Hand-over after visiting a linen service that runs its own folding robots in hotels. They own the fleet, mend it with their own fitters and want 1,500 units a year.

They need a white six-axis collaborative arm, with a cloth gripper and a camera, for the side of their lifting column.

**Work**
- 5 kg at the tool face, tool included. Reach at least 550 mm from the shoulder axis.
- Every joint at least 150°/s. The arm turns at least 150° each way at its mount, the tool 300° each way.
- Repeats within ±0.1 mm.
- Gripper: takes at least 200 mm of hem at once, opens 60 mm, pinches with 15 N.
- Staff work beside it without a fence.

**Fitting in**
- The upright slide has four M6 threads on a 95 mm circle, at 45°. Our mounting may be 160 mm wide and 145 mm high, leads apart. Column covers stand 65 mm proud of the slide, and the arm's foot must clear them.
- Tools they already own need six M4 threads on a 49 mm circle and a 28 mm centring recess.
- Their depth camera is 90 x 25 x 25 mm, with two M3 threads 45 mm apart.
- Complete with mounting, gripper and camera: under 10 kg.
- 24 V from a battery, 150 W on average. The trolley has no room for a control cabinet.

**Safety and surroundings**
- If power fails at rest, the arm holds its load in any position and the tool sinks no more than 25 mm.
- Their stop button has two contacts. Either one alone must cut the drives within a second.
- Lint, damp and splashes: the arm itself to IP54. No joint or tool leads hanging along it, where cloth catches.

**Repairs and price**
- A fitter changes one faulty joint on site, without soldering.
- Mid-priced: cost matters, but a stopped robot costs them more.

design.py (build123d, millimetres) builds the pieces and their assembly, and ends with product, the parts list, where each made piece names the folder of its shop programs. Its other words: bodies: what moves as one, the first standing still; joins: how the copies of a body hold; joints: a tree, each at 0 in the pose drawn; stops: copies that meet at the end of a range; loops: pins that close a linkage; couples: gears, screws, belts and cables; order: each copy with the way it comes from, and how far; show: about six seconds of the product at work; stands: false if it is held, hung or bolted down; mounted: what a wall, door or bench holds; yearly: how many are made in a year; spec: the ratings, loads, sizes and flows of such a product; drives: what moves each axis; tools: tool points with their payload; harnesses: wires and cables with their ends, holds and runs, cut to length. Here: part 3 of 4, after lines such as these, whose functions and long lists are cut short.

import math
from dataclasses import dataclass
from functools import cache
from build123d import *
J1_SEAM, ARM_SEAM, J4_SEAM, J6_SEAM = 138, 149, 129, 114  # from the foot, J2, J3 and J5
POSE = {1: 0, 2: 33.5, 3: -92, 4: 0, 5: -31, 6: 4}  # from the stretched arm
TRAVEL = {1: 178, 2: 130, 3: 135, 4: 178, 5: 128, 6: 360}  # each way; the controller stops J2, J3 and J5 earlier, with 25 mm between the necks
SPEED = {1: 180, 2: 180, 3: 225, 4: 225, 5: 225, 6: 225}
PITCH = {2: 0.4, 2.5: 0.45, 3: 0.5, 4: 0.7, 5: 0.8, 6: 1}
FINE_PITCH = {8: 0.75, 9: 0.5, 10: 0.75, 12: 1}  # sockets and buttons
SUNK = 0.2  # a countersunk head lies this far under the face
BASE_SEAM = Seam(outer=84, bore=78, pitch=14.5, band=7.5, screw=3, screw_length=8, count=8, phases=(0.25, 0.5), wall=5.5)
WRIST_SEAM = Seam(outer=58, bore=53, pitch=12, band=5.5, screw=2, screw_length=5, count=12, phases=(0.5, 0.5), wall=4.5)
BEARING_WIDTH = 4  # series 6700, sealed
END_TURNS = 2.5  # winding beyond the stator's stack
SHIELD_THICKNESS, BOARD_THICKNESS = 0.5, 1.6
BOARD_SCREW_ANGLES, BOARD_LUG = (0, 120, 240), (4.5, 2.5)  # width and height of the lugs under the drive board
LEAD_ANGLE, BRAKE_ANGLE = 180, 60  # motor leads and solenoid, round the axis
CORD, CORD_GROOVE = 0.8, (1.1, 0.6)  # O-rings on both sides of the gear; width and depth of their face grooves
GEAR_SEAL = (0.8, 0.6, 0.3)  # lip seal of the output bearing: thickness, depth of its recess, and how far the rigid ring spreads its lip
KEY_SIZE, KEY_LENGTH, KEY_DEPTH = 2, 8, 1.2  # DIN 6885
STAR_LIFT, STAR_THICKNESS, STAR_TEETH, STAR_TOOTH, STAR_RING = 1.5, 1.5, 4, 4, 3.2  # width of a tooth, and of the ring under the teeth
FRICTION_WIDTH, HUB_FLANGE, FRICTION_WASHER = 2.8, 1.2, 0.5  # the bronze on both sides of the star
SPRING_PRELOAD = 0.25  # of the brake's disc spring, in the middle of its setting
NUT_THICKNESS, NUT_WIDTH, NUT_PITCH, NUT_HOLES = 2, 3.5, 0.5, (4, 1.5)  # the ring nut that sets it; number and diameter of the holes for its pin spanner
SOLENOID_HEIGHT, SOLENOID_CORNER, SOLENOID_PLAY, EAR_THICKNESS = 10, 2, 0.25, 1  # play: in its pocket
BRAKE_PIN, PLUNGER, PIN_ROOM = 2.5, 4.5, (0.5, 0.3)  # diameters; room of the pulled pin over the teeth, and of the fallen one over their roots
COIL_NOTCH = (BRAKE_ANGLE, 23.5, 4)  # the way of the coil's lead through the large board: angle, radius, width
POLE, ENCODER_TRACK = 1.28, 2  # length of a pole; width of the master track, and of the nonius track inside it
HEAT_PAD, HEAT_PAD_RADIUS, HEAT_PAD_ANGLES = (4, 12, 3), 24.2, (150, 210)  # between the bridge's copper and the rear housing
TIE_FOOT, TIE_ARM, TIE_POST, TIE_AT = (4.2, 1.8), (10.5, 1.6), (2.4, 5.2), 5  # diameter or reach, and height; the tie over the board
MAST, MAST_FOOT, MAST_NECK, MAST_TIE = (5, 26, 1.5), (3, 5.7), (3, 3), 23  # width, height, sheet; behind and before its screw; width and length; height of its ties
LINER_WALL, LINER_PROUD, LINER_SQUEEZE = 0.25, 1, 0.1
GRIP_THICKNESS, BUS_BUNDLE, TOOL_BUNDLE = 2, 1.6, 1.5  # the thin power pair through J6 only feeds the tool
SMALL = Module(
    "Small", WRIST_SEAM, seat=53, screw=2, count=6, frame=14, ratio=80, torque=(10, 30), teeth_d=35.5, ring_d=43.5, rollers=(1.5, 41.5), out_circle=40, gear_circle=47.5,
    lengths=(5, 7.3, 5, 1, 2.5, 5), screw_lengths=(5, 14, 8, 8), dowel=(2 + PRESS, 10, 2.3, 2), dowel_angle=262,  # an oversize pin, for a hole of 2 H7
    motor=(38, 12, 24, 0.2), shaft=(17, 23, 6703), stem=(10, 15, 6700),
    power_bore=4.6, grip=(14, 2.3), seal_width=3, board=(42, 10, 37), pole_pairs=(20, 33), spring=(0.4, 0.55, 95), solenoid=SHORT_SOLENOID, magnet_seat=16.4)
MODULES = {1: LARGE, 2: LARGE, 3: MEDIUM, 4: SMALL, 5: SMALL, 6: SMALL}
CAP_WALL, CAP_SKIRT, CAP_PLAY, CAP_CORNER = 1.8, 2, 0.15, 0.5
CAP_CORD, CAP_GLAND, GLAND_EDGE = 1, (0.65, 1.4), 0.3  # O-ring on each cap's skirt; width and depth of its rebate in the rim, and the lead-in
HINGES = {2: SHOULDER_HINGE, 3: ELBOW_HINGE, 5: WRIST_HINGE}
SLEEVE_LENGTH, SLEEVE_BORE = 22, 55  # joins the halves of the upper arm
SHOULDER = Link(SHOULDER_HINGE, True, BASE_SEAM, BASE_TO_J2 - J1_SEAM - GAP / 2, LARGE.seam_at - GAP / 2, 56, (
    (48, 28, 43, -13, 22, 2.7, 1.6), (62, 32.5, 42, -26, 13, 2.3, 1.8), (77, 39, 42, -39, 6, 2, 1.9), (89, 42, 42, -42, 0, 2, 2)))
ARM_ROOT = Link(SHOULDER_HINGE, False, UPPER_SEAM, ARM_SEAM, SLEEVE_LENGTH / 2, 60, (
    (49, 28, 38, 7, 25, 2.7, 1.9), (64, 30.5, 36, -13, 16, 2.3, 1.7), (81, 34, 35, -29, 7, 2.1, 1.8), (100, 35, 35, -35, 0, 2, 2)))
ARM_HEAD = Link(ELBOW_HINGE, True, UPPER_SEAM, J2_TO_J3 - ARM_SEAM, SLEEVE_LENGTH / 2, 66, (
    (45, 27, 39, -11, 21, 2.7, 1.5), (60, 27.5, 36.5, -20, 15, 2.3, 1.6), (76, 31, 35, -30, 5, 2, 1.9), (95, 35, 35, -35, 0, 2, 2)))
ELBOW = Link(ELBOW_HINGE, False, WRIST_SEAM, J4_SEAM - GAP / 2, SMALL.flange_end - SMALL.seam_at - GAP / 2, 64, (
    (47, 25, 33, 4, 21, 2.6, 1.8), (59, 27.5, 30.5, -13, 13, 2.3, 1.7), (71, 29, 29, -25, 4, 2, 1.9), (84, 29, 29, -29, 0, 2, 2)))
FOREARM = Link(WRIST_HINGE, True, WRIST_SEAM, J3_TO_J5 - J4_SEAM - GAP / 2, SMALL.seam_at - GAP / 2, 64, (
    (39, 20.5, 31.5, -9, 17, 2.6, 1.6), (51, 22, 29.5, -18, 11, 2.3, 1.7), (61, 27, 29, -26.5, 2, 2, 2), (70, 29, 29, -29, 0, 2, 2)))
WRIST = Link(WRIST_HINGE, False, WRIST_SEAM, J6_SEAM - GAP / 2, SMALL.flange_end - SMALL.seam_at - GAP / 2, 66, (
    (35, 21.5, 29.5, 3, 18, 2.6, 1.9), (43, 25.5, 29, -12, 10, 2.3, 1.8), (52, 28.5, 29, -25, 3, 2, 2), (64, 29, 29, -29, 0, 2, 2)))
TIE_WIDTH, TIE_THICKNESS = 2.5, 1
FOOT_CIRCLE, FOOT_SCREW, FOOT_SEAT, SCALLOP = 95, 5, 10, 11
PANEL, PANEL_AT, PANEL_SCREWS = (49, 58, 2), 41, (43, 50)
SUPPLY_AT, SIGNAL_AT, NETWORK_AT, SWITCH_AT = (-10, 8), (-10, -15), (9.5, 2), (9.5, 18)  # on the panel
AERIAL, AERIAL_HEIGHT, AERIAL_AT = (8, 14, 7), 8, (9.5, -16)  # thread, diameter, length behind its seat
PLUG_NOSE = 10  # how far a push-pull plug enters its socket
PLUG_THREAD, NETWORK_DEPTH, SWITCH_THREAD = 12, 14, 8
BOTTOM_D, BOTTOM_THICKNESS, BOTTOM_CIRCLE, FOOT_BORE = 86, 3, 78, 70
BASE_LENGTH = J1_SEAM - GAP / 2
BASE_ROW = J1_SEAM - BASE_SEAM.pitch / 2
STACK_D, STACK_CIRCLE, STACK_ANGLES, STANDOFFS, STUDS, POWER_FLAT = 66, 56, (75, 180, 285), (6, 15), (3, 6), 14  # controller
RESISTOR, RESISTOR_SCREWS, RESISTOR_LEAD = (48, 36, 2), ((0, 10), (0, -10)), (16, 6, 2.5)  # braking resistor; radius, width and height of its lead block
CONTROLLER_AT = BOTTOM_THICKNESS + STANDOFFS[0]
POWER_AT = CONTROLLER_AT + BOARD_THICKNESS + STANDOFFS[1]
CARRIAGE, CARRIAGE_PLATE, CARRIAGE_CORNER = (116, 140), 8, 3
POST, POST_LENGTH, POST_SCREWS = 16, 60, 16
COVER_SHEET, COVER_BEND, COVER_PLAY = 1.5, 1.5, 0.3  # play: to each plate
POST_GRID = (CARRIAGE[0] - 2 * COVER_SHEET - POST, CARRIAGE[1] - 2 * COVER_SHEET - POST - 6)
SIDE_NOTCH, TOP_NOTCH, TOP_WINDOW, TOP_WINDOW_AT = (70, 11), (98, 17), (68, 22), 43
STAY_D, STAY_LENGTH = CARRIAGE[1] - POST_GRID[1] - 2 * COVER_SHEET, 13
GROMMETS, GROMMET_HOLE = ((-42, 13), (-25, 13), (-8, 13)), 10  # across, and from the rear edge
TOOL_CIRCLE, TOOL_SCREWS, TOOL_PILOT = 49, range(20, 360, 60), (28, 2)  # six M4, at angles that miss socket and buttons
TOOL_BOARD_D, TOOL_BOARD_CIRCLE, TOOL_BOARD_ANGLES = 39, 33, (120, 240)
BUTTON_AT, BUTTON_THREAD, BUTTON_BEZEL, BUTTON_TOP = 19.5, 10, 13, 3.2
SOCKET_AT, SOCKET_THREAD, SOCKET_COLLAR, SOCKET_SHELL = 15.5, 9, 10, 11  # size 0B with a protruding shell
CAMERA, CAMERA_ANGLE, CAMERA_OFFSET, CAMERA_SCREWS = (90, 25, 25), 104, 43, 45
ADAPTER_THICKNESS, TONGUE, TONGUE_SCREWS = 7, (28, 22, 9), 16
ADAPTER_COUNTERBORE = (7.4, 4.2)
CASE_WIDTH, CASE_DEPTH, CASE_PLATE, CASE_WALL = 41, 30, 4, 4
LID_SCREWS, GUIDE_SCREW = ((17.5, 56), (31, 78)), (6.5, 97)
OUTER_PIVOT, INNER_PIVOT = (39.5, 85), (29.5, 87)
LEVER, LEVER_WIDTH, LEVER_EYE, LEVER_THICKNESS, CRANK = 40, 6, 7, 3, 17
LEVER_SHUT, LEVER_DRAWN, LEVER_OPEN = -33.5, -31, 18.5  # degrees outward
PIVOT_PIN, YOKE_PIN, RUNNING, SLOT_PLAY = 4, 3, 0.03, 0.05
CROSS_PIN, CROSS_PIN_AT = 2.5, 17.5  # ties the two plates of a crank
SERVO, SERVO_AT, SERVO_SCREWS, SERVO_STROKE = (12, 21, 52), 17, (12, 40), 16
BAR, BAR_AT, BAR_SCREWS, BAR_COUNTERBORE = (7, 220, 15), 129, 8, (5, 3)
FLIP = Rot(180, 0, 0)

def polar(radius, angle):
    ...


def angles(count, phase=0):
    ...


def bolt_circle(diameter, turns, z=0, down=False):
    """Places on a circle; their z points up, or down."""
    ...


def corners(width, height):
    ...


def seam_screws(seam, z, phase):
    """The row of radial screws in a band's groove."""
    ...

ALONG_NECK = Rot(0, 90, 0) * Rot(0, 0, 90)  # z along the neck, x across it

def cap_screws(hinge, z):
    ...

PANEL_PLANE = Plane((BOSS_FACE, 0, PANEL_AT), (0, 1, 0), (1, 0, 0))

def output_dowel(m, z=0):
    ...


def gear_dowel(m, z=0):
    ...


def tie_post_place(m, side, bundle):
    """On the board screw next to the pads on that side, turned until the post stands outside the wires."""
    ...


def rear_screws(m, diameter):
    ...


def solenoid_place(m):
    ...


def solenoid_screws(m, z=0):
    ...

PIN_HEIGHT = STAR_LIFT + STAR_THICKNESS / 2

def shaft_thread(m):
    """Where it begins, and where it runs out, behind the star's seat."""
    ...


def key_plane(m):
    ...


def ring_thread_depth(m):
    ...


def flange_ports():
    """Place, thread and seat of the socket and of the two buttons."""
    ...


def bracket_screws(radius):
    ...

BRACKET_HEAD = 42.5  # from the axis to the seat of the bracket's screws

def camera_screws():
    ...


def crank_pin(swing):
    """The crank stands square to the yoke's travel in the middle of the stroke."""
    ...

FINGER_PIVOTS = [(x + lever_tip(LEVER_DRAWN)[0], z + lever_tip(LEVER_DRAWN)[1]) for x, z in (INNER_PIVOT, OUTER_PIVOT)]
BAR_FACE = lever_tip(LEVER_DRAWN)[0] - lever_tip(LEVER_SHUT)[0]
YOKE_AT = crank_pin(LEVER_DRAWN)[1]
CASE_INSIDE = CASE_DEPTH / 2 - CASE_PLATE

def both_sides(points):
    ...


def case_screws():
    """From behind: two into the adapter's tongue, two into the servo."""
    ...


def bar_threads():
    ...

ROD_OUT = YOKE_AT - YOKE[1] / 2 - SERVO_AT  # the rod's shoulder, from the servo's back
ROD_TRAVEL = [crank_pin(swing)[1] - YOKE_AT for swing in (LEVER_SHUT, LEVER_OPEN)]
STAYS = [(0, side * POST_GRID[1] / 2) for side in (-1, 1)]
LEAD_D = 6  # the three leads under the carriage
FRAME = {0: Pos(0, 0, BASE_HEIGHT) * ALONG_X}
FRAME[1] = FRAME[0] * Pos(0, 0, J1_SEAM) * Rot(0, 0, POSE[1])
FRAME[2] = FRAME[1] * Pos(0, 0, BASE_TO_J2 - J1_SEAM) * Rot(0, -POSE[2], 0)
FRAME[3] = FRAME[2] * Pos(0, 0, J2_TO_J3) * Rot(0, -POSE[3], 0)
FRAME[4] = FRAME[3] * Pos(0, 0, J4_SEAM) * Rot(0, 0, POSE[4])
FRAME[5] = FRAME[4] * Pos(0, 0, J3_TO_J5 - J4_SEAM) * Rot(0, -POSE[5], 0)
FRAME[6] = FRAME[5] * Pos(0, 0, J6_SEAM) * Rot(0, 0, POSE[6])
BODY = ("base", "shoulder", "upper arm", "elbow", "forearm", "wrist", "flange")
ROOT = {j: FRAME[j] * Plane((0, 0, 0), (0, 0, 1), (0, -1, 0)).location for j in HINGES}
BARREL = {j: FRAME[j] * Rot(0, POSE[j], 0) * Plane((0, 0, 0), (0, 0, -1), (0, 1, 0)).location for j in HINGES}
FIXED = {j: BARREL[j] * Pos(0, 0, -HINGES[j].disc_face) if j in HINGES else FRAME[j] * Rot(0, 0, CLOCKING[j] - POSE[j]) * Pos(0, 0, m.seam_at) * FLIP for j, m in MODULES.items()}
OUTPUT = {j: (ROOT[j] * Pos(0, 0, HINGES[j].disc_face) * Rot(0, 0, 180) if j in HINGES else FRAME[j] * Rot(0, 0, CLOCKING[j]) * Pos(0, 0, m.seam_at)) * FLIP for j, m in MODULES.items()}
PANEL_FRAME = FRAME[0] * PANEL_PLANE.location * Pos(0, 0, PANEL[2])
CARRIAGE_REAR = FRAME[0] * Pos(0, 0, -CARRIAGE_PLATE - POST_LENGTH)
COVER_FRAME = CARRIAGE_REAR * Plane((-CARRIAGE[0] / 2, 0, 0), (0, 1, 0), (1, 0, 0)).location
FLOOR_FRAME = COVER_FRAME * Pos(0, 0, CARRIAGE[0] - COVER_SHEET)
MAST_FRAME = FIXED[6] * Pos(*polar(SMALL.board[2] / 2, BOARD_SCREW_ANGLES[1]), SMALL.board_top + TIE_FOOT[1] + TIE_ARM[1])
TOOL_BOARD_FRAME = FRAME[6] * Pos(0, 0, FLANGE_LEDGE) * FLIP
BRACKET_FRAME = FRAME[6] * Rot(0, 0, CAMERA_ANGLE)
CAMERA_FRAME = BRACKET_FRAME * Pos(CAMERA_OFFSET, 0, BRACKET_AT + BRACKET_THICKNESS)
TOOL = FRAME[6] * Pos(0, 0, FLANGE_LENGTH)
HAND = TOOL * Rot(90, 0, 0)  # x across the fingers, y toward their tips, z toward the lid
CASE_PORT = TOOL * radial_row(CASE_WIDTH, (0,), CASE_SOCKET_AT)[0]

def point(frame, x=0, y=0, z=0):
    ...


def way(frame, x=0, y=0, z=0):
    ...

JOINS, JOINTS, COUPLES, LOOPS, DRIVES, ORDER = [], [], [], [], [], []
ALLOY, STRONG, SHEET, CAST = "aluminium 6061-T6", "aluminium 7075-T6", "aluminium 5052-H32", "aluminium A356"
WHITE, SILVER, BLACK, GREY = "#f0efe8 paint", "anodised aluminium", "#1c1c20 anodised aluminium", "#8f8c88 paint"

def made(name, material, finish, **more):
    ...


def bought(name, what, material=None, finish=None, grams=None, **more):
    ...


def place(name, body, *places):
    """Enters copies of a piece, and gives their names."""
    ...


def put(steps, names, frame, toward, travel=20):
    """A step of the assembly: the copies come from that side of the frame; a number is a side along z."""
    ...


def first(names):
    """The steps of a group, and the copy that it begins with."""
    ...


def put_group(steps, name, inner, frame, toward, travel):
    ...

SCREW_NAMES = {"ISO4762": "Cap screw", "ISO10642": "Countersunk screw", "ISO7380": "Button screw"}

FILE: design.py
def screws(steps, standard, m, length, body, frame, places):
    """Screws whose heads bear at these places."""
    name = bought(f"{SCREW_NAMES[standard]} M{m}x{length}", f"{standard} M{m}x{length}")
    seats = [frame * p * Pos(0, 0, -SUNK * (standard == "ISO10642")) for p in places]
    sides = {}
    for copy, seat in zip(place(name, body, *seats), seats):
        sides.setdefault(tuple(way(seat, z=1)), []).append(copy)
    steps += [{"put": names, "from": list(side), "travel": length + 2} for side, names in sides.items()]


def thread(place, m, depth, pitch=None, male=False):
    """A bought piece's thread, from that place down its z."""
    return {"male": male, "d": m, "pitch": pitch or PITCH[m], "from": point(place), "to": point(place, z=-depth)}


def join(a, b, how):
    JOINS.append([a, b, how])


def band(seam, body, frame, on):
    name = made(f"Band {seam.outer}", "silicone", "black rubber")
    ORDER.append({"put": (names := place(name, body, frame)), "in_place": "opened"})
    join(names[0], on, "press")  # stretched over the tube, it shrinks into its groove


# ---------------------------------------------------------------- a joint module, from its housing outward
GRAMS = {  # rigid ring, roller ring, flexspline, wave generator, stator, rotor
    "Large": (68, 80, 29, 62, 200, 113), "Medium": (48, 54, 19, 49, 88, 77), "Small": (25, 30, 12, 30, 58, 20)}
UNIT = {}  # by joint: the copies that wires go to


def bearing(steps, size, inner_body, outer_body, frame, side, travel):
    """Its wider clearance takes up the growth of the warm aluminium shaft or stem."""
    bore, outer, number = size
    what, grams = f"ball bearing {number}-2RS {bore} x {outer} x {BEARING_WIDTH}, clearance C3", (outer**2 - bore**2) / 60
    inner = place(bought(f"Bearing {number} inner ring", what, "bearing steel", "ground steel", round(0.4 * grams, 1)), inner_body, frame)
    outside = place(bought(f"Bearing {number} outer ring", what, "bearing steel", "ground steel", round(0.6 * grams, 1)), outer_body, frame)
    put(steps, inner + outside, frame, side, travel)
    return inner[0], outside[0]


def o_ring(diameter, cord):
    return bought(f"O-ring {diameter - cord:g}", f"ORING {diameter - cord:g}x{cord}", "rubber NBR", "black rubber")

def dowel(steps, m, body, holder, frame):
    """A pin, 0.012 to 0.028 tight in its holder, that clocks the pieces on both its sides. The screws' friction carries the torque."""
    diameter, length, *_ = m.dowel
    name = bought(f"{m.name} dowel", f"hardened dowel pin {diameter:g} m6 x {length}", "bearing steel", "ground steel", round(diameter**2 * length / 162, 2))
    join(put(steps, place(name, body, frame), frame, -1), holder, "press")


def seam_seal(steps, j, link, face):
    """Into the link that holds joint j; the frame's z points out of its face."""
    join(put(steps, place(made(f"Seam seal {MODULES[j].seat}", "rubber NBR", "black rubber"), BODY[j - 1], face), face, 1), link, "glue")


def joint_module(j):
    """Enters the pieces, axes and drive of joint j, and gives the steps that build it on the bench."""
    m, fixed, out = MODULES[j], FIXED[j], OUTPUT[j]
    parent, child, spinning, size, grams = BODY[j - 1], BODY[j], f"J{j} rotor", m.name, GRAMS[m.name]
    at = lambda z: fixed * Pos(0, 0, z)
    gear = f"strain wave reducer, made to order with a narrow brim, hat set {m.frame} with sealed crossed rollers {m.rollers[0]} on {m.rollers[1]}, {m.ratio} to 1, {m.torque[0]} N m"
    motor = f"frameless torque motor {m.motor_d} x {m.stack}, bore {m.shaft_d}, 24 V, {m.motor[3]} N m, peak {2.5 * m.motor[3]:g} N m, 3100 rpm"

    steps, housing = first(place(made(f"{size} main housing", ALLOY, SILVER), parent, fixed))
    seal = bought(f"{size} shaft seal", f"springless shaft seal VC {m.shaft_d} x {m.shaft[1]} x {m.seal_width}", "rubber NBR", "black rubber", 1.5)
    join(put(steps, place(seal, parent, fixed), fixed, -1), housing, "press")
    dowel(steps, m, parent, housing, fixed * gear_dowel(m, m.mount_end - m.dowel[3]))
    stator = put(steps, place(bought(f"{size} stator", motor, "electrical steel and copper", "copper", grams[4]), parent, fixed), fixed, 1, 40)
    join(stator, housing, "glue")

    start, end = shaft_thread(m)
    threads = [thread(Pos(0, 0, start), m.shaft_d, start - end, NUT_PITCH, male=True)]
    inner, shaft = first(place(made(f"{size} motor shaft", STRONG, "hard anodised aluminium", threads=threads), spinning, fixed))
    front = bearing(inner, m.shaft, spinning, parent, at(m.floor - BEARING_WIDTH), -1, 25)
    put(inner, place(bought("Rotor key", f"parallel key DIN6885 A {KEY_SIZE} x {KEY_SIZE} x {KEY_LENGTH}, steel C45", "steel C45", "steel", 0.24), spinning, fixed * key_plane(m).location), fixed, (1, 0, 0), 6)
    rotor = put(inner, place(bought(f"{size} rotor", motor, "steel and NdFeB", "nickel", grams[5]), spinning, fixed), fixed, 1, 40)
    put(inner, place(made(f"{size} spacer", ALLOY, "aluminium"), spinning, at(m.stack_end)), fixed, 1, 25)
    stem_bearings = [bearing(inner, m.stem, child, spinning, at(z), side, 10) for z, side in ((m.shaft_start, -1), (m.shaft_end - BEARING_WIDTH, 1))]
    put_group(steps, f"J{j} shaft", inner, fixed, 1, 60)

    shield = put(steps, place(made(f"{size} shield", "steel DC01", "zinc steel"), parent, at(m.shield_at)), fixed, 1, 25)
    rear = bearing(steps, m.shaft, spinning, parent, at(m.rear_start), 1, 25)
    rear_housing = put(steps, place(made(f"{size} rear housing", ALLOY, SILVER), parent, fixed), fixed, 1, 25)
    screws(steps, "ISO10642", 2, 5, parent, fixed, rear_screws(m, m.can_d))
    join(shield, rear_housing, "glue")
    # No press goes through the balls: only these inner rings are tight. The front outer ring is bonded, and the rear one floats.
    join(front[0], shaft, "press")
    join(rear[0], shaft, "press")
    join(front[1], housing, "glue")

    join(put(steps, place(made(f"{size} brake hub", "phosphor bronze", "bronze"), spinning, at(m.star_at) * FLIP), fixed, 1), shaft, "glue")
    star = put(steps, place(made(f"{size} brake star", "spring steel", "blackened steel"), f"J{j} brake star", at(m.star_at)), fixed, 1)
    facing = bought(f"{size} friction washer", f"bronze thrust washer {m.shaft_d + 0.2} x {m.friction_d:g} x {FRICTION_WASHER}", "phosphor bronze", "bronze", round(m.shaft_d / 24, 1))
    facing = put(steps, place(facing, spinning, at(m.star_at + STAR_THICKNESS)), fixed, 1)
    sheet, height, newtons = m.spring
    spring = bought(f"{size} spring washer", f"disc spring {m.shaft_d + 0.3} x {m.shaft_d + 5.4} x {sheet}, free height {height + SPRING_PRELOAD:g}, {newtons} N", "spring steel", "steel", round(m.shaft_d * sheet / 14, 1), flexible=True)
    put(steps, place(spring, spinning, at(m.spring_at)), fixed, 1)
    JOINTS.append({"name": f"J{j} slip", "type": "hinge", "on": spinning, "moves": f"J{j} brake star", "at": point(fixed, z=m.star_at), "axis": way(fixed, z=1), "holds_by": [facing, star]})
    nut = made(f"{size} brake nut", "steel C45", "blackened steel", threads=[thread(Pos(0, 0, NUT_THICKNESS), m.shaft_d, NUT_THICKNESS, NUT_PITCH)])
    put(steps, place(nut, spinning, at(m.nut_at)), fixed, 1)
    coil, seat = m.solenoid, fixed * solenoid_place(m)
    what = f"pull solenoid 25 ohms, {coil.watts} W without end, 24 V in pulses, with return spring and {BRAKE_PIN} mm locking pin"
    pin = place(bought(f"{coil.name} pin", what, "steel", "steel", coil.grams[1]), f"J{j} brake pin", seat)
    solenoid = put(steps, place(bought(f"{coil.name} solenoid", what, "zinc steel", "zinc steel", coil.grams[0]), parent, seat) + pin, fixed, 1)
    screws(steps, "ISO4762", 2, 5, parent, fixed, solenoid_screws(m, EAR_THICKNESS))
    JOINTS.append({"name": f"J{j} brake", "type": "slide", "on": parent, "moves": f"J{j} brake pin", "at": point(seat, coil.guide / 2, 0, PIN_HEIGHT), "axis": way(seat, -1), "range": [0, coil.stroke]})
    # The solenoid only pulls, once the motor has eased the star off the pin; its own spring pushes
    DRIVES.append({"joint": f"J{j} brake", "by": [solenoid, pin[0]], "rated": 0.5, "peak": coil.newtons, "speed": 600})
    if not m.small:
        pad = bought("Heat pad", "self-adhesive thermal gap pad {} x {} x {}, 6 W/mK".format(*HEAT_PAD), "silicone", "grey rubber", 0.4)
        put(steps, pads := place(pad, parent, *(fixed * Rot(0, 0, a) * Pos(HEAT_PAD_RADIUS, 0, m.board_at - BOARD_LUG[1]) for a in HEAT_PAD_ANGLES)), fixed, 1)
        for pad in pads:
            join(pad, rear_housing, "glue")

    put(steps, place(o_ring(m.brim_cord_d, CORD), parent, at(m.housing_face + CORD_GROOVE[1] / 2)), fixed, -1)
    put(steps, place(bought(f"{size} flexspline", gear, "alloy steel", "bright steel", grams[2]), parent, fixed), fixed, -1, 25)
    wave = put(steps, place(bought(f"{size} wave generator", gear, "alloy steel", "bright steel", grams[3]), spinning, fixed), fixed, -1)
    join(wave, shaft, "glue")  # the flat drives it; a press would squeeze the stem bearing under it
    put(steps, place(made(f"{size} mount ring", "steel C45", "blackened steel"), parent, fixed), fixed, -1)
    ring_threads = [thread(p, m.screw, ring_thread_depth(m)) for p in bolt_circle(m.out_circle, angles(m.count), m.disc, down=True)]
    roller_threads = [thread(p, m.screw, m.lengths[1] - 0.5 - GEAR_SEAL[1]) for p in bolt_circle(m.gear_circle, angles(m.count), m.ring_end)]
    rigid = place(bought(f"{size} rigid ring", gear, "bearing steel", "ground steel", grams[0], threads=ring_threads), child, out)
    outer = place(bought(f"{size} crossed roller ring", gear, "bearing steel", "ground steel", grams[1], threads=roller_threads), parent, fixed)
    put(steps, rigid + outer + place(bought(f"{size} gear seal", gear, "rubber NBR", "black rubber", 1), parent, fixed), fixed, -1)
    screws(steps, "ISO4762", m.screw, m.screw_lengths[1], parent, fixed, bolt_circle(m.gear_circle, angles(m.count), m.flange_end - m.screw - 0.3))

    put(steps, place(o_ring(m.disc_cord_d, CORD), child, at(m.disc + CORD_GROOVE[1] / 2)), fixed, -1)
    disc = put(steps, place(made(f"{size} output disc", STRONG, SILVER), child, out), fixed, -1, 70)
    dowel(steps, m, child, disc, out * output_dowel(m, m.disc + m.dowel[2] - m.dowel[1]))
    screws(steps, "ISO4762", m.screw, m.screw_lengths[0], child, out, bolt_circle(m.out_circle, angles(m.count), m.screw + 0.3, down=True))
    grip = put(steps, place(made("Flange wire grip" if j == 6 else f"{size} wire grip", "silicone", "grey rubber"), child, out), fixed, -1)
    join(grip, disc, "press")
    for inner_ring, outer_ring in stem_bearings:
        join(inner_ring, disc, "glue")
        join(outer_ring, shaft, "glue")
    for pair, (y, bore) in m.bores.items():
        liner = bought(f"{size} {pair} liner", f"PTFE sleeving {bore + LINER_SQUEEZE:g} x {LINER_WALL}, flared at one end", "PTFE", "white plastic", round(bore * m.stem_end / 620, 1))
        join(put(steps, place(liner, child, out * Pos(0, y)), fixed, 1, 70), disc, "press")

    for name, body, on, pairs, track in (("motor", spinning, shaft, m.pole_pairs[1], m.motor_track), ("output", child, disc, m.pole_pairs[0], m.output_track)):
        what = f"magnetic nonius encoder ring {2 * (track + ENCODER_TRACK):g}, tracks of {pairs} and {pairs - 1} pole pairs"
        magnet = bought(f"{size} {name} encoder ring", what, "steel and bonded ferrite", "dark grey plastic", round((0.6 if name == "motor" else 0.35) * track))
        join(put(steps, place(magnet, body, fixed), fixed, 1), on, "glue")
    board = put(steps, place(made("Small drive board" if m.small else "Large drive board", "FR4", "green"), parent, at(m.board_at)), fixed, 1)
    screws(steps, "ISO4762", 2, 5, parent, fixed, bolt_circle(m.board[2], BOARD_SCREW_ANGLES[:1], m.board_top))
    seats = [tie_post_place(m, 1, TOOL_BUNDLE if j == 6 else m.grip[1]), tie_post_place(m, -1, BUS_BUNDLE)]
    put(steps, posts := place(made("Tie post", "PA6-GF30", "black plastic"), parent, *(fixed * p for p in seats)), fixed, 1)
    if j == 6:
        put(steps, place(made("Wire mast", SHEET, "aluminium"), parent, MAST_FRAME), fixed, 1)
        screws(steps, "ISO4762", 2, 10, parent, fixed, [seats.pop(0) * Pos(0, 0, TIE_ARM[1] + MAST[2])])
    screws(steps, "ISO4762", 2, 8, parent, fixed, [p * Pos(0, 0, TIE_ARM[1]) for p in seats])

    axis = {"type": "hinge", "on": parent, "axis": way(fixed, z=-1)}
    JOINTS.insert(j - 1, {"name": f"J{j}", **axis, "moves": child, "at": point(FRAME[j]), "range": [-TRAVEL[j] - POSE[j], TRAVEL[j] - POSE[j]]})
    JOINTS.append({"name": spinning, **axis, "moves": spinning, "at": point(fixed, z=m.stack_start)})
    COUPLES.append({"follows": spinning, "drive": f"J{j}", "ratio": m.ratio + 1, "between": [wave, rigid[0]], "unit": True})  # the flexspline is held
    DRIVES.insert(j - 1, {"joint": f"J{j}", "by": [stator, rotor], "rated": m.torque[0], "peak": m.torque[1], "speed": SPEED[j], "brake": True})
    UNIT[j] = {"stator": stator, "solenoid": solenoid, "board": board, "grip": grip, "posts": posts}
    return steps


# ---------------------------------------------------------------- carriage and base
def carriage():
    ORDER.append({"put": place(made("Carriage rear plate", ALLOY, GREY), "base", CARRIAGE_REAR * FLIP)})
    posts = [CARRIAGE_REAR * Pos(x, y) * Rot(0, 0, 180 * (x < 0)) for x, y in corners(*POST_GRID)]
    put(ORDER, place(made("Carriage post", ALLOY, "aluminium"), "base", *posts), FRAME[0], 1)
    heads = [Pos(x, y, CARRIAGE_PLATE) for x, y in corners(*POST_GRID)]
    screws(ORDER, "ISO10642", 6, 20, "base", CARRIAGE_REAR * FLIP, heads)
    front = FRAME[0] * Pos(0, 0, -CARRIAGE_PLATE)
    steps, _ = first(place(made("Carriage front plate", ALLOY, GREY), "base", front))
    put(steps, place(made("Cover stay", ALLOY, "aluminium"), "base", *(front * Pos(x, y, -STAY_LENGTH) for x, y in STAYS)), front, -1)
    screws(steps, "ISO10642", 6, 20, "base", front, [Pos(x, y, CARRIAGE_PLATE) for x, y in STAYS])
    put_group(ORDER, "carriage front", steps, front, 1, 20)
    screws(ORDER, "ISO10642", 6, 20, "base", front, heads)
    holes = [Pos(x, y + POST_LENGTH / 2) for x, y in corners(POST_GRID[1], POST_SCREWS)]
    floor = put(ORDER, place(made("Carriage floor", SHEET, GREY), "base", FLOOR_FRAME), FLOOR_FRAME, 1)
    screws(ORDER, "ISO7380", 3, 6, "base", FLOOR_FRAME * Pos(0, 0, COVER_SHEET), holes)
    grips = place(bought("Cord grip", f"snap-in strain relief bush for {LEAD_D} mm cable", "TPE", "black rubber", 1.5), "base", *(FLOOR_FRAME * Pos(*p) for p in GROMMETS))
    put(ORDER, grips, FLOOR_FRAME, 1)
    for grip in grips:
        join(grip, floor, "snap")
    steps, cover = first(place(made("Carriage cover", SHEET, GREY), "base", COVER_FRAME))
    join(put(steps, place(made("Carriage pane", "acrylic", "dark grey plastic"), "base", COVER_FRAME * Pos(0, TOP_WINDOW_AT, COVER_SHEET)), COVER_FRAME, 1), cover, "glue")
    put_group(ORDER, "cover", steps, COVER_FRAME, -1, 130)
    screws(ORDER, "ISO7380", 3, 6, "base", COVER_FRAME, [p * FLIP for p in holes])


PANEL_SOCKET, NETWORK_SOCKET, PANEL_BUTTON = (PLUG_THREAD, 15, 20), (PLUG_THREAD, 15, NETWORK_DEPTH), (SWITCH_THREAD, 10, 11)  # thread, collar, length; the sockets are size 1B
TOOL_SOCKET, TOOL_BUTTON = (SOCKET_THREAD, SOCKET_COLLAR, 7), (BUTTON_THREAD, BUTTON_BEZEL, 7)


def fitting(name, what, grams, size):
    return bought(name, what, "brass", "black plastic" if size is AERIAL else "chrome", grams, threads=[thread(Location(), size[0], size[2], FINE_PITCH[size[0]], male=True)])


def base():
    frame = FRAME[0]
    steps, _ = first(place(made("Base", CAST, WHITE), "base", frame))
    stack, _ = first(place(made("Bottom plate", SHEET, SILVER), "base", frame))
    resistor = bought("Braking resistor", "flat braking resistor, thick film on steel, 2.7 ohms, 100 W on a plate, 1 kW for 1 s, with a thermal switch that opens at 90 C, and leads", "stainless steel", "green plastic", 29)
    put(stack, place(resistor, "base", frame * Pos(0, 0, BOTTOM_THICKNESS)), frame, 1)
    screws(stack, "ISO4762", 3, 5, "base", frame, [Pos(x, y, BOTTOM_THICKNESS + RESISTOR[2]) for x, y in RESISTOR_SCREWS])
    for length, stud, z, board in zip(STANDOFFS, STUDS, (CONTROLLER_AT, POWER_AT), ("Controller board", "Power board")):
        threads = [thread(Location(), 3, stud, male=True), thread(Pos(0, 0, length), 3, 5.2)]
        standoff = bought(f"Standoff {length}", f"male-female hexagon standoff M3 x {length} + {stud}, brass", "brass", "brass", round(length / 5, 1), threads=threads)
        put(stack, place(standoff, "base", *(frame * p for p in bolt_circle(STACK_CIRCLE, STACK_ANGLES, z - length))), frame, 1)
        put(stack, place(made(board, "FR4", "green"), "base", frame * Pos(0, 0, z)), frame, 1)
    screws(stack, "ISO7380", 3, 6, "base", frame, bolt_circle(STACK_CIRCLE, STACK_ANGLES, POWER_AT + BOARD_THICKNESS))
    put_group(steps, "controller", stack, frame, -1, 60)
    screws(steps, "ISO10642", 3, 8, "base", frame, bolt_circle(BOTTOM_CIRCLE, angles(4), down=True))
    seam_seal(steps, 1, "Base-1", frame * Pos(0, 0, BASE_LENGTH))
    put_group(steps, "J1", joint_module(1), frame, 1, 80)
    screws(steps, "ISO10642", BASE_SEAM.screw, BASE_SEAM.screw_length, "base", frame, seam_screws(BASE_SEAM, BASE_ROW, BASE_SEAM.phases[1]))

    panel, _ = first(place(made("Connector panel", SHEET, SILVER), "base", frame * PANEL_PLANE.location))
    button = "panel push button 8 mm, latching, raised, 24 V 1 A"
    for name, what, spot, size, grams in (("Supply socket", "push-pull panel socket, 2 pins, 50 V 15 A", SUPPLY_AT, PANEL_SOCKET, 11),
                                          ("Signal socket", "push-pull panel socket, 8 pins, 50 V 3 A", SIGNAL_AT, PANEL_SOCKET, 11),
                                          ("Network socket", "sealed push-pull panel socket, 4 pins, short, for 100BASE-TX", NETWORK_AT, NETWORK_SOCKET, 7),
                                          ("Aerial", "panel button aerial 2.4 GHz, for coax 1.13", AERIAL_AT, AERIAL, 5),
                                          ("Power switch", button, SWITCH_AT, PANEL_BUTTON, 4)):
        seat, pitch = PANEL_FRAME * Pos(*spot), FINE_PITCH[size[0]]
        top = place(bought("Power switch top", button, "PC", "#8a2a1a plastic", 0.3), "base", seat) if size is PANEL_BUTTON else []
        put(panel, place(fitting(name, what, grams, size), "base", seat) + top, seat, 1)
        nut = bought(f"Panel nut M{size[0]}", f"panel nut M{size[0]} x {pitch}", "brass", "nickel", 1, threads=[thread(Pos(0, 0, 2.5), size[0], 2.5, pitch)])
        put(panel, place(nut, "base", seat * Pos(0, 0, -PANEL[2] - 2.5)), seat, -1)
    put_group(steps, "panel", panel, PANEL_FRAME, 1, 30)
    screws(steps, "ISO7380", 2.5, 6, "base", PANEL_FRAME, [Pos(*p) for p in corners(*PANEL_SCREWS)])
    put_group(ORDER, "base", steps, frame, 1, 20)
    screws(ORDER, "ISO4762", FOOT_SCREW, 18, "base", frame, bolt_circle(FOOT_CIRCLE, angles(4, 0.5), FOOT_SEAT))


# ---------------------------------------------------------------- links, from the base outward
def seam_row(link, body, frame):
    screws(ORDER, "ISO10642", link.tube.screw, link.tube.screw_length, body, frame * ALONG_NECK, seam_screws(link.tube, link.row_at, link.screw_phase))


def hinge(j, head, head_name, root, root_name):
    """A head, the module in its barrel, and the root of the next link on the module's output."""
    m, parent, child = MODULES[j], BODY[j - 1], BODY[j]
    casting = put(ORDER, place(made(head_name, CAST, WHITE), parent, BARREL[j]), BARREL[j], (-1, 0, 0))
    if head is ARM_HEAD:
        join(casting, "Arm sleeve-1", "glue")
    seam_row(head, parent, BARREL[j])
    seam_seal(ORDER, j, casting, BARREL[j] * Pos(0, 0, head.bottom) * FLIP)
    put_group(ORDER, f"J{j}", joint_module(j), BARREL[j], -1, 80)
    screws(ORDER, "ISO4762", m.screw, m.screw_lengths[3], parent, BARREL[j], bolt_circle(head.screw_circle, angles(m.count, 0.5), head.ledge_end))
    casting = put(ORDER, place(made(root_name, CAST, WHITE), child, ROOT[j]), ROOT[j], 1, 30)
    screws(ORDER, "ISO4762", m.screw, m.screw_lengths[2], child, ROOT[j], bolt_circle(root.screw_circle, angles(m.count, 0.5), root.ledge_end))
    if root is ARM_ROOT:  # the splice is bonded as well as screwed, so that it cannot work loose
        join(put(ORDER, place(made("Arm sleeve", ALLOY, SILVER), child, FRAME[j] * Pos(0, 0, ARM_SEAM - SLEEVE_LENGTH / 2)), FRAME[j], 1), casting, "glue")
    else:
        seam_seal(ORDER, j + 1, casting, ROOT[j] * ALONG_NECK * Pos(0, 0, root.length))
        put_group(ORDER, f"J{j + 1}", joint_module(j + 1), FRAME[j], 1, 70)
    seam_row(root, child, ROOT[j])


LINKS = {2: (SHOULDER, "Shoulder", ARM_ROOT, "Upper arm root"), 3: (ARM_HEAD, "Upper arm head", ELBOW, "Elbow"), 5: (FOREARM, "Forearm", WRIST, "Wrist")}


def tool_flange():
    frame = FRAME[6]
    steps, _ = first(place(made("Tool flange", ALLOY, SILVER), "flange", frame))
    put(steps, place(made("Tool board", "FR4", "green"), "flange", TOOL_BOARD_FRAME), frame, -1, 35)
    screws(steps, "ISO4762", 2, 5, "flange", TOOL_BOARD_FRAME, bolt_circle(TOOL_BOARD_CIRCLE, TOOL_BOARD_ANGLES, BOARD_THICKNESS))
    socket, *buttons = (frame * p for p, _, _ in flange_ports())
    put(steps, place(fitting("Tool socket", "push-pull socket M9 with protruding shell, 4 pins, 50 V 3 A", 6, TOOL_SOCKET), "flange", socket), socket, 1)
    for seat, colour, finish in zip(buttons, ("Green", "Blue"), ("#35e0a8 plastic", "#3a7be0 plastic")):
        what = f"short push button 10 mm, momentary, 0.1 A, lit {colour.lower()} 3 V"
        top = place(bought(f"{colour} button top", what, "PC", finish, 0.2), "flange", seat)
        put(steps, place(fitting(f"{colour} button", what, 3, TOOL_BUTTON), "flange", seat) + top, seat, 1)
    put_group(ORDER, "flange", steps, frame, 1, 20)
    screws(ORDER, "ISO10642", WRIST_SEAM.screw, WRIST_SEAM.screw_length, "flange", frame, seam_screws(WRIST_SEAM, WRIST_SEAM.pitch / 2, WRIST_SEAM.phases[0]))


def cap_cord_d(link):
    return link.mouth + CAP_GLAND[0] - CAP_PLAY


def cap(name, link, body, frame):
    """It goes on with its O-ring, which is stretched over the skirt beforehand."""
    rim = frame * Pos(0, 0, link.top)
    steps, copy = first(place(made(name, "ABS", "black plastic"), body, rim))
    steps.append({"put": place(o_ring(cap_cord_d(link), CAP_CORD), body, rim * Pos(0, 0, -CAP_GLAND[1] / 2 - 0.1)), "in_place": "opened"})
    put_group(ORDER, f"{name} with O-ring", steps, frame, 1, 20)
    return copy


def caps_and_bands():
    """For IP54, lips close the turning seams, O-rings the caps and bands the radial screws. Bottom plate and panel are bedded in sealant"""
    band(BASE_SEAM, "base", FRAME[0] * Pos(0, 0, BASE_ROW), "Base-1")
    for j, (head, head_name, root, root_name) in LINKS.items():
        join(cap(f"J{j} rear cap", head, BODY[j - 1], BARREL[j]), head_name + "-1", "snap")
        cap(f"J{j} front cap", root, BODY[j], ROOT[j])
        screws(ORDER, "ISO4762", 2, 5, BODY[j], ROOT[j], cap_screws(root.hinge, root.ledge_end + 2))
        band(head.tube, BODY[j - 1], BARREL[j] * ALONG_NECK * Pos(0, 0, head.row_at), head_name + "-1")
        band(root.tube, BODY[j], ROOT[j] * ALONG_NECK * Pos(0, 0, root.row_at), root_name + "-1")
    band(WRIST_SEAM, "flange", FRAME[6] * Pos(0, 0, WRIST_SEAM.pitch / 2), "Tool flange-1")
    for name, frame in (("Shoulder", BARREL[2]), ("Elbow", ROOT[3]), ("Wrist", ROOT[5])):
        tie = place(bought(f"{name} tie", f"nylon cable tie {TIE_WIDTH} x 250, 80 N, trimmed", "PA6", "white plastic", 0.6, flexible=True), name.lower(), frame)
        ORDER.append({"put": tie, "in_place": "tied"})
        join(tie[0], name + "-1", "tie")


# ---------------------------------------------------------------- gripper, camera and outside plugs
def gripper():
    put(ORDER, place(made("Gripper adapter", ALLOY, SILVER), "flange", TOOL), TOOL, 1)
    screws(ORDER, "ISO4762", 4, 8, "flange", TOOL, bolt_circle(TOOL_CIRCLE, TOOL_SCREWS, ADAPTER_THICKNESS - ADAPTER_COUNTERBORE[1]))
    steps, _ = first(place(made("Gripper case", ALLOY, BLACK), "flange", HAND))
    put(steps, place("Tool socket", "flange", CASE_PORT), CASE_PORT, 1)
    what, seat = f"micro linear servo actuator with driver, 24 V, RS485, stroke {SERVO_STROKE}, 100 N", TOOL * Pos(0, 0, SERVO_AT)
    case = place(bought("Gripper servo", what, "aluminium", "dark grey plastic", 28, threads=[thread(Pos(0, CASE_INSIDE, z) * Rot(-90, 0, 0), 3, 5.5) for z in SERVO_SCREWS]), "flange", seat)
    rod = place(bought("Gripper servo rod", what, "stainless steel", "steel", 6, threads=[thread(Pos(0, 0, ROD_OUT + 6), 3, 6, male=True)]), "yoke", seat)
    works, _ = first(case + rod)
    put(works, place(made("Gripper yoke", "brass C360", "brass"), "yoke", HAND * Pos(0, YOKE_AT)), TOOL, 1)
    JOINTS.append({"name": "grip", "type": "slide", "on": "flange", "moves": "yoke", "at": point(seat, z=SERVO[2]), "axis": way(TOOL, z=1), "range": [round(v, 2) for v in ROD_TRAVEL]})
    DRIVES.append({"joint": "grip", "by": case + rod, "rated": 100, "peak": 150, "speed": 18, "brake": True})

    pin = lambda d, length: bought(f"Pin {d}x{length}", f"ISO2338 {d}x{length}")
    for side, up in (("left", 1), ("right", -1)):
        frame, (crank, lever, finger) = HAND * Rot(0, 90 - 90 * up, 0), (f"{side} {name}" for name in ("crank", "lever", "finger"))
        inner, _ = first(place(made("Gripper finger", ALLOY, BLACK), finger, frame))
        for name, body, pivot, tip in (("Gripper crank", crank, INNER_PIVOT, FINGER_PIVOTS[0]), ("Gripper lever", lever, OUTER_PIVOT, FINGER_PIVOTS[1])):
            plates = [frame * Pos(*pivot, z) * Rot(0, 0, -LEVER_DRAWN) for z in (0.1 - CASE_INSIDE, CASE_INSIDE - 0.1 - LEVER_THICKNESS)]
            lower, upper = place(made(name, ALLOY, BLACK), body, *plates)
            short = 2 * CASE_INSIDE - 1
            pins = [put(inner, place(pin(PIVOT_PIN, round(short + 1)), body, frame * Pos(*tip, -CASE_INSIDE)), frame, 1, 30)]
            put(inner, [lower], frame, -1)
            pins.append(put(inner, place(pin(PIVOT_PIN, CASE_DEPTH), body, frame * Pos(*pivot, -CASE_DEPTH / 2)), frame, 1, 35))
            if body == crank:
                for d, spot in ((YOKE_PIN, crank_pin(LEVER_DRAWN)), (CROSS_PIN, Vector(pivot) + polar(CROSS_PIN_AT, 90 - LEVER_DRAWN))):
                    pins.append(put(inner, place(pin(d, round(short - 1)), body, frame * Pos(Vector(spot)) * Pos(0, 0, 1 - CASE_INSIDE)), frame, 1, 30))
            put(inner, [upper], frame, 1)
            JOINS.extend([p, plate, "press"] for p in pins for plate in (lower, upper))
            # The linkage's hinges have no range of their own; the servo's stroke swings them from LEVER_SHUT to LEVER_OPEN
            JOINTS.append({"name": body, "type": "hinge", "on": "flange", "moves": body, "at": point(frame, *pivot), "axis": way(frame, z=-1)})
        put_group(works, finger, inner, frame, (1, 0, 0), 25)
        across = way(frame, z=1)
        JOINTS.append({"name": finger, "type": "hinge", "on": crank, "moves": finger, "at": point(frame, *FINGER_PIVOTS[0]), "axis": across})
        LOOPS.append({"between": [finger, lever], "at": point(frame, *FINGER_PIVOTS[1]), "axis": across})
        LOOPS.append({"between": ["yoke", crank], "type": "slot", "at": point(frame, *crank_pin(LEVER_DRAWN)), "axis": across, "along": way(frame, 1)})
    put_group(steps, "linkage", works, HAND, 1, 40)
    screws(steps, "ISO10642", 3, 8, "flange", HAND, case_screws()[2:])
    lid, _ = first(place(made("Gripper lid", ALLOY, BLACK), "flange", HAND * Pos(0, 0, CASE_INSIDE)))
    put(lid, place(made("Yoke guide", ALLOY, BLACK), "flange", HAND * Pos(0, 0, CASE_INSIDE - LEVER_THICKNESS)), HAND, -1)
    screws(lid, "ISO10642", 2, 6, "flange", HAND, [Pos(x, y, CASE_DEPTH / 2) for x, y in both_sides([GUIDE_SCREW])])
    put_group(steps, "lid", lid, HAND, 1, 20)
    screws(steps, "ISO10642", 2, 8, "flange", HAND, [Pos(x, y, CASE_DEPTH / 2) for x, y in both_sides(LID_SCREWS)])
    for finger, frame in (("left finger", HAND), ("right finger", HAND * Rot(0, 180, 0))):
        put(steps, place(made("Cloth bar", ALLOY, BLACK), finger, frame * Pos(BAR_FACE + BAR[0] / 2, BAR_AT) * Rot(-90, 0, 0)), TOOL, 1)
        screws(steps, "ISO4762", 2.5, 16, finger, frame, [p * Pos(0, 0, BAR[2] - BAR_COUNTERBORE[1]) for p in bar_threads()])
    put_group(ORDER, "gripper", steps, TOOL, 1, 20)
    screws(ORDER, "ISO10642", 3, 10, "flange", HAND, case_screws()[:2])

def camera():
    steps, _ = first(place(made("Camera bracket", ALLOY, SILVER), "flange", BRACKET_FRAME))
    threads = [thread(Pos(0, side * CAMERA_SCREWS / 2) * FLIP, 3, 3.5) for side in (-1, 1)]
    put(steps, place(bought("Camera", "depth camera 90 x 25 x 25, USB 5 V", "aluminium", "aluminium", 72, threads=threads), "flange", CAMERA_FRAME), TOOL, 1)
    screws(steps, "ISO10642", 3, 10, "flange", BRACKET_FRAME, camera_screws())
    put_group(ORDER, "camera", steps, BRACKET_FRAME, (1, 0, 0), 20)
    screws(ORDER, "ISO4762", 3, 20, "flange", BRACKET_FRAME, bracket_screws(BRACKET_HEAD))


def plugs():
    for name, pins, spot in (("Supply", 2, SUPPLY_AT), ("Signal", 8, SIGNAL_AT)):
        what, seat = f"push-pull plug, {pins} pins, with bend relief", PANEL_FRAME * Pos(*spot)
        boot = place(bought(f"{name} plug boot", what, "TPU", "black rubber", 3), "base", seat)
        join(put(ORDER, place(bought(f"{name} plug", what, "brass", "chrome", 22), "base", seat) + boot, seat, 1), f"{name} socket-1", "press")
    join(put(ORDER, place(bought("Network plug", "sealed push-pull plug, 4 pins, with short bend relief", "brass", "chrome", 20), "base", PANEL_FRAME * Pos(*NETWORK_AT)), PANEL_FRAME, 1), "Network socket-1", "press")
    for socket, seat in (("Tool socket-2", CASE_PORT), ("Tool socket-1", FRAME[6] * flange_ports()[0][0])):
        what = "push-pull elbow plug, 4 pins"
        boot = [] if seat is CASE_PORT else place(bought("Elbow boot", what, "TPU", "black rubber", 0.6), "flange", seat)
        join(put(ORDER, place(bought("Elbow plug", what, "brass", "chrome", 11), "flange", seat) + boot, seat, 1, PLUG_NOSE + 2), socket, "press")


carriage()
base()
for number, halves in LINKS.items():
    hinge(number, *halves)
tool_flange()
caps_and_bands()
gripper()
camera()
plugs()


# ================================================================ wiring
# 24 V, 6.3 A (25 A for seconds): supply socket > slow 10 A fuse > transistor switch and relay on the power board > J1 ... J6 > tool board ("Power" harnesses).
#   Where the wire gets thinner it leaves by the drive board's fused pad: 5 A at J3, 1.5 A at J6.
# 5 V, 0.5 A: converter on the power board, behind the power switch > controller ("Link"). Every board makes its own 3.3 V.
# CAN FD: controller > J1 ... J6 > tool board ("Bus" harnesses), ended with 120 ohms at both ends.
# Motors: the bridge on each joint's drive board, 25 A peak at J1 to J3 and 8 A at J4 to J6 ("Motor"). Both encoders are read on that board.
#   What they feed back, up to 300 W, goes into the resistor on the bottom plate ("Resistor"). Its thermal switch lies in series with the relay's coil ("Cut-out").
# Brakes: a fused output on each joint's drive board ("Brake"). They are lifted one after another, with 1 A for 20 ms, and all fall in under 18 V.
# Stop button: outside, with two contacts on pins 1 to 4 of the signal socket ("Signal", "Link"). When either opens, the controller stops the joints
#   and sets the brakes; 0.4 s later, whatever the controller does, one loop drops the transistor switch and the other the relay.
# Gripper servo: 24 V behind a 1 A fuse, and RS485, from the tool board ("Tool", "Gripper lead", "Servo"). Wrist buttons: tool board ("Button").
# Radio: module on the controller > aerial on the connector panel ("Aerial").
# The camera takes 5 V from the user's computer by a USB lead of its own, which is left off
HARNESSES = []
POWER_WIRES = (("AWG16 silicone", 6), *((f"AWG{gauge} PTFE flex", amps) for gauge, amps in ((18, 4.8), (18, 3.3), (20, 2.3), (22, 1.7), (22, 1.1), (28, 0.6))))
FUSED_FEEDS = (3, 6)
FINE, BUS_WIRE = "AWG28 flex", "AWG28 PTFE flex"
COLOURS = ("red", "black", "white", "green", "yellow", "blue", "brown", "grey")
TOOL_NETS = ("TOOL_24V", "GND", "RS485_A", "RS485_B")
SIGNAL_NETS = ("TEST_A", "STOP_A", "TEST_B", "STOP_B", "RS485_A", "RS485_B", "INPUT", "GND")
LINK_NETS = ("+5V", "GND", "STOP_A", "STOP_B", "SENSE_MID", "SENSE_V")
LOOP_RISE = {1: 24, 2: 12, 3: 11, 4: 15, 5: 11}  # over each drive board
POWER, BUS = 1, -1  # the side of a drive board on which each leaves
STUB = 3.5  # from the solder pads to the tie
FREE_LENGTHS = {  # of each leg, with the slack to plug in a unit that is held before its seat
    "Link": [22], "Supply": [80], "Switch": [92], "Signal": [64], "Network": [80], "Resistor": [78], "Cut-out": [90], "Aerial": [95],
    "Power 0": [88], "Power 1": [STUB, 131, 117], "Power 2": [STUB, 108, 168, 130], "Power 3": [STUB, 98, 150], "Power 4": [STUB, 96, 98], "Power 5": [STUB, 89, 135], "Power 6": [STUB, 39, 95, 58],
    "Bus 0": [112], "Bus 1": [STUB, 125, 117], "Bus 2": [STUB, 108, 168, 130], "Bus 3": [STUB, 98, 155], "Bus 4": [STUB, 96, 98], "Bus 5": [STUB, 89, 140], "Bus 6": [STUB, 65, 97, 60],
    **{f"Motor {j}": [20.4] for j in MODULES}, **{f"Brake {j}": [6.5 if m.small else 30] for j, m in MODULES.items()},
    "Tool": [16], "Green button": [15], "Blue button": [19], "Gripper lead": [115], "Servo": [22],
    "Supply lead": [55, 68, 30], "Signal lead": [43, 68, 30], "Wrap": 100, "Network lead": [215, 30]}
WRAP_ENDS = (("join", (154, -12, 18), (0.85, -0.1, -0.5)), ("fork", (126, -32, -50), (-1, 0, -0.25)))  # in the base's frame


def port(board, ref, **more):
    return {"board": board, "ref": ref, **more}


def terminal(copy, by, frame, pitch):
    """Wires that leave a bought unit along the frame's z, in a row along its y."""
    return {"on": copy, "by": by, "at": point(frame), "out": way(frame, z=1), "row": way(frame, y=1), "pitch": pitch}


def through(frame, *points):
    return [point(frame, *p) for p in points]


def pin_to_pin(nets, size, amps, pins=None):
    """Contacts count from 1 at end a, and so do the pins at end b unless they are given."""
    return [[net, f"a.{k + 1}", f"b.{pins[k] if pins else k + 1}", f"{size} {COLOURS[k]}", amps] for k, net in enumerate(nets)]


def harness(name, after, a, b, wires, *legs, holds=(), cover=None):
    """From end a to end b, by legs of points with a hold between each two."""
    via = ["a"]
    for leg, length, stop in zip(legs, FREE_LENGTHS[name], (*holds, "b")):
        via += [length, *leg, stop]
    HARNESSES.append({"name": name, "after": after, "ends": {"a": a, "b": b}, "holds": dict(holds),
                      "runs": [{"via": via, "cover": cover} if cover else via], "cables" if isinstance(wires[0], dict) else "wires": wires})


def trunk_wires(stage, side):
    if side == BUS:
        return pin_to_pin(("CAN_H", "CAN_L"), BUS_WIRE, 0.05)
    size, amps = POWER_WIRES[stage]
    net, pad = ("FUSED_24V>+24V", "a.3") if stage in FUSED_FEEDS else ("+24V", "a.1")
    return [[net, pad, "b.2", f"{size} red", amps], ["GND", "a.2", "b.1", f"{size} black", amps]]


def neck_way(link, y):
    return [(x, y, (top + bottom) / 2 + 3) for x, _, top, bottom, *_ in link.rows]


def into_barrel(j, side):
    """Along the neck of a head, up beside the motor and over the edge of its drive board."""
    m, gap = MODULES[j], MODULES[j].board[0] / 2 + 3
    x, y, _ = m.ports["J1" if side == POWER else "J2"]
    over = [(0.6 * gap, 0.68 * gap, m.board_top + 3)] if side == POWER else [(x + 7, y, m.board_top + 7), (x + 3, y, m.board_top + 11)]
    beside = [(*polar(gap + 0.5, 22 * side), m.board_top - 9), (*polar(gap, 38 * side), m.board_top - 1)]
    return through(BARREL[j], *neck_way(LINKS[j][0], 4 * side)[2::-1]) + through(FIXED[j], *beside, *over)


def out_of_root(j, side):
    """Round under the front cap, and through the slot in the web."""
    link, y = LINKS[j][2], 2.6 * side
    face = link.ledge_start
    along = [(x, -side * spread, z) for x, spread, z in ((33, 7, 22), (45, 14, 15))] if link is WRIST else neck_way(link, y)[: 4 if link is ARM_ROOT else 2]  # in the wrist, round the mast
    return through(ROOT[j], (3, y, face + 8), (10, y, face + 9), (0.62 * link.radius, y, face + 3.5), (link.radius - 3, y, face + 2.4), *along)


def onto_board(j, side):
    """In a loop of slack, down on to a drive board that lies across a tube."""
    top, (x, y, _) = SMALL.board_top, SMALL.ports["J2"]
    if side == POWER:
        loop = [(13, 0, 15), (17, -10, 12), (21, 4, 10), (16, 15, 9)]
    elif j == 4:
        loop = [(12, 12, 18), (20, 10, 20), (21, -4, 19), (15, -16, 17), (x + 1, y - 1, 13)]
    else:
        loop = [(-16, 8, 14), (-20, -3, 9), (-11, -18, 7), (x - 4, y - 2, 10)]
    return through(FIXED[j] * Pos(0, 0, top), *loop)


def over_mast(side):
    """At J6 both pairs rise to the mast's neck and turn back there. They run side by side to the stem, and a whole turn each way is spread over 87 mm."""
    (_, _, sheet), foot = MAST, MAST_FOOT[1]
    x = foot + sheet / 2 + side * (sheet + BUS_BUNDLE + 0.4) / 2
    rise = [(x + 3.5, 1, 11)] if side == POWER else [(7, -29, 7), (-3, -19, 9), (-4, -5, 13)]
    turn = [(x + 6 * side, 1, MAST_TIE), (x + 3 * side, 1.5, MAST_TIE + 4.5)]
    return through(MAST_FRAME, *rise, *turn), {"tie": "Wire mast-1", "at": point(MAST_FRAME, x, 0, MAST_TIE), "along": way(MAST_FRAME, 0, -0.45, -1)}


def trunk(j, side):
    """From the drive board of joint j and the tie beside its pads, in a loop that takes its twist, down one bore of its stem and on to the next board."""
    m, fixed, out, board = MODULES[j], FIXED[j], OUTPUT[j], UNIT[j]["board"]
    bore, pads, post = m.bores["power" if side == POWER else "bus"][0], m.ports["J3"][1] * side, UNIT[j]["posts"][side == BUS]
    stem = through(out, (0, bore, m.stem_end), (0, bore, m.stem_end / 2))
    holds = {"post": {"tie": post, "at": point(fixed, 0, pads, m.board_top + TIE_AT), "along": way(fixed, z=1)}}
    if j == 6:
        up, holds["mast"] = over_mast(side)
        loop = [up, stem]
        legs = [through(TOOL_BOARD_FRAME, *((x, y * side, z) for x, y, z in ((-3, 3, 10), (-12, 4, 11), (-14, 11, 11), (-4, 12, 10), (2, 7, 7))))]
    else:
        top, rise = m.board_top, LOOP_RISE[j]
        loop = [through(fixed, (0, 0.9 * pads, top + 0.85 * rise), (0, 0.5 * pads, top + rise)) + through(out, (0, bore, top + 0.4 * rise)) + stem]
        legs = [out_of_root(j, side) if j in HINGES else [], (into_barrel if j + 1 in HINGES else onto_board)(j + 1, side)]
    holds["grip"] = {"by": UNIT[j]["grip"], "at": point(out, 0, bore, GRIP_THICKNESS / 2), "along": way(out, z=-1)}
    if j == 2:
        holds["sleeve"] = {"by": "tape", "on": "Arm sleeve-1", "after": "Arm sleeve-1", "at": point(ROOT[j], ARM_SEAM, 4 * side, SLEEVE_BORE / 2 - 2 - 0.8 * side), "along": way(ROOT[j], 1)}
    else:
        legs = [sum(legs, [])]
    leaves, enters = ("J3", "J1") if side == POWER else ("J4", "J2")
    plug = port("Tool board-1" if j == 6 else UNIT[j + 1]["board"], enters, fitted_in_place=True, **{"after": f"@J{j + 1}"} if j + 1 in HINGES else {})
    harness(f"{'Power' if side == POWER else 'Bus'} {j}", "Wire mast-1" if j == 6 else post, port(board, leaves, out=way(fixed, z=1)), plug, trunk_wires(j, side), [], *loop, *legs,
            holds=holds, cover="twisted" if side == BUS else None)


def joint_wiring(j):
    """A joint is exchanged as a whole, at its plugs. The motor leads, and those of a small brake, are threaded through the board long, soldered from above and trimmed."""
    m, fixed, unit = MODULES[j], FIXED[j], UNIT[j]
    leads = terminal(unit["stator"], "lead", fixed * Pos(-m.lead_exit, 0, m.stack_end + END_TURNS), m.lead_pitch)
    harness(f"Motor {j}", unit["board"], leads, port(unit["board"], "J5", out=way(fixed, z=-1)), pin_to_pin("UVW", *(("AWG22 PTFE", 3) if m.small else ("AWG18 PTFE", 9))), [], cover="shrink")
    coil = terminal(unit["solenoid"], "lead", fixed * solenoid_place(m) * Pos(m.solenoid.lead, 0, PIN_HEIGHT + SOLENOID_HEIGHT / 2), 1)
    if m.small:
        output, over = port(unit["board"], "J6", out=way(fixed, z=-1)), []
    else:
        output, over = port(unit["board"], "J6"), [(*polar(radius, BRAKE_ANGLE), m.board_top + z) for radius, z in ((COIL_NOTCH[1] + 0.5, -1), (25, 6), (21, 10.5))]
    harness(f"Brake {j}", unit["board"], coil, output, pin_to_pin(("COIL_24V", "COIL"), FINE, 0.15), through(fixed, *over))
    for side in (POWER, BUS):
        trunk(j, side)
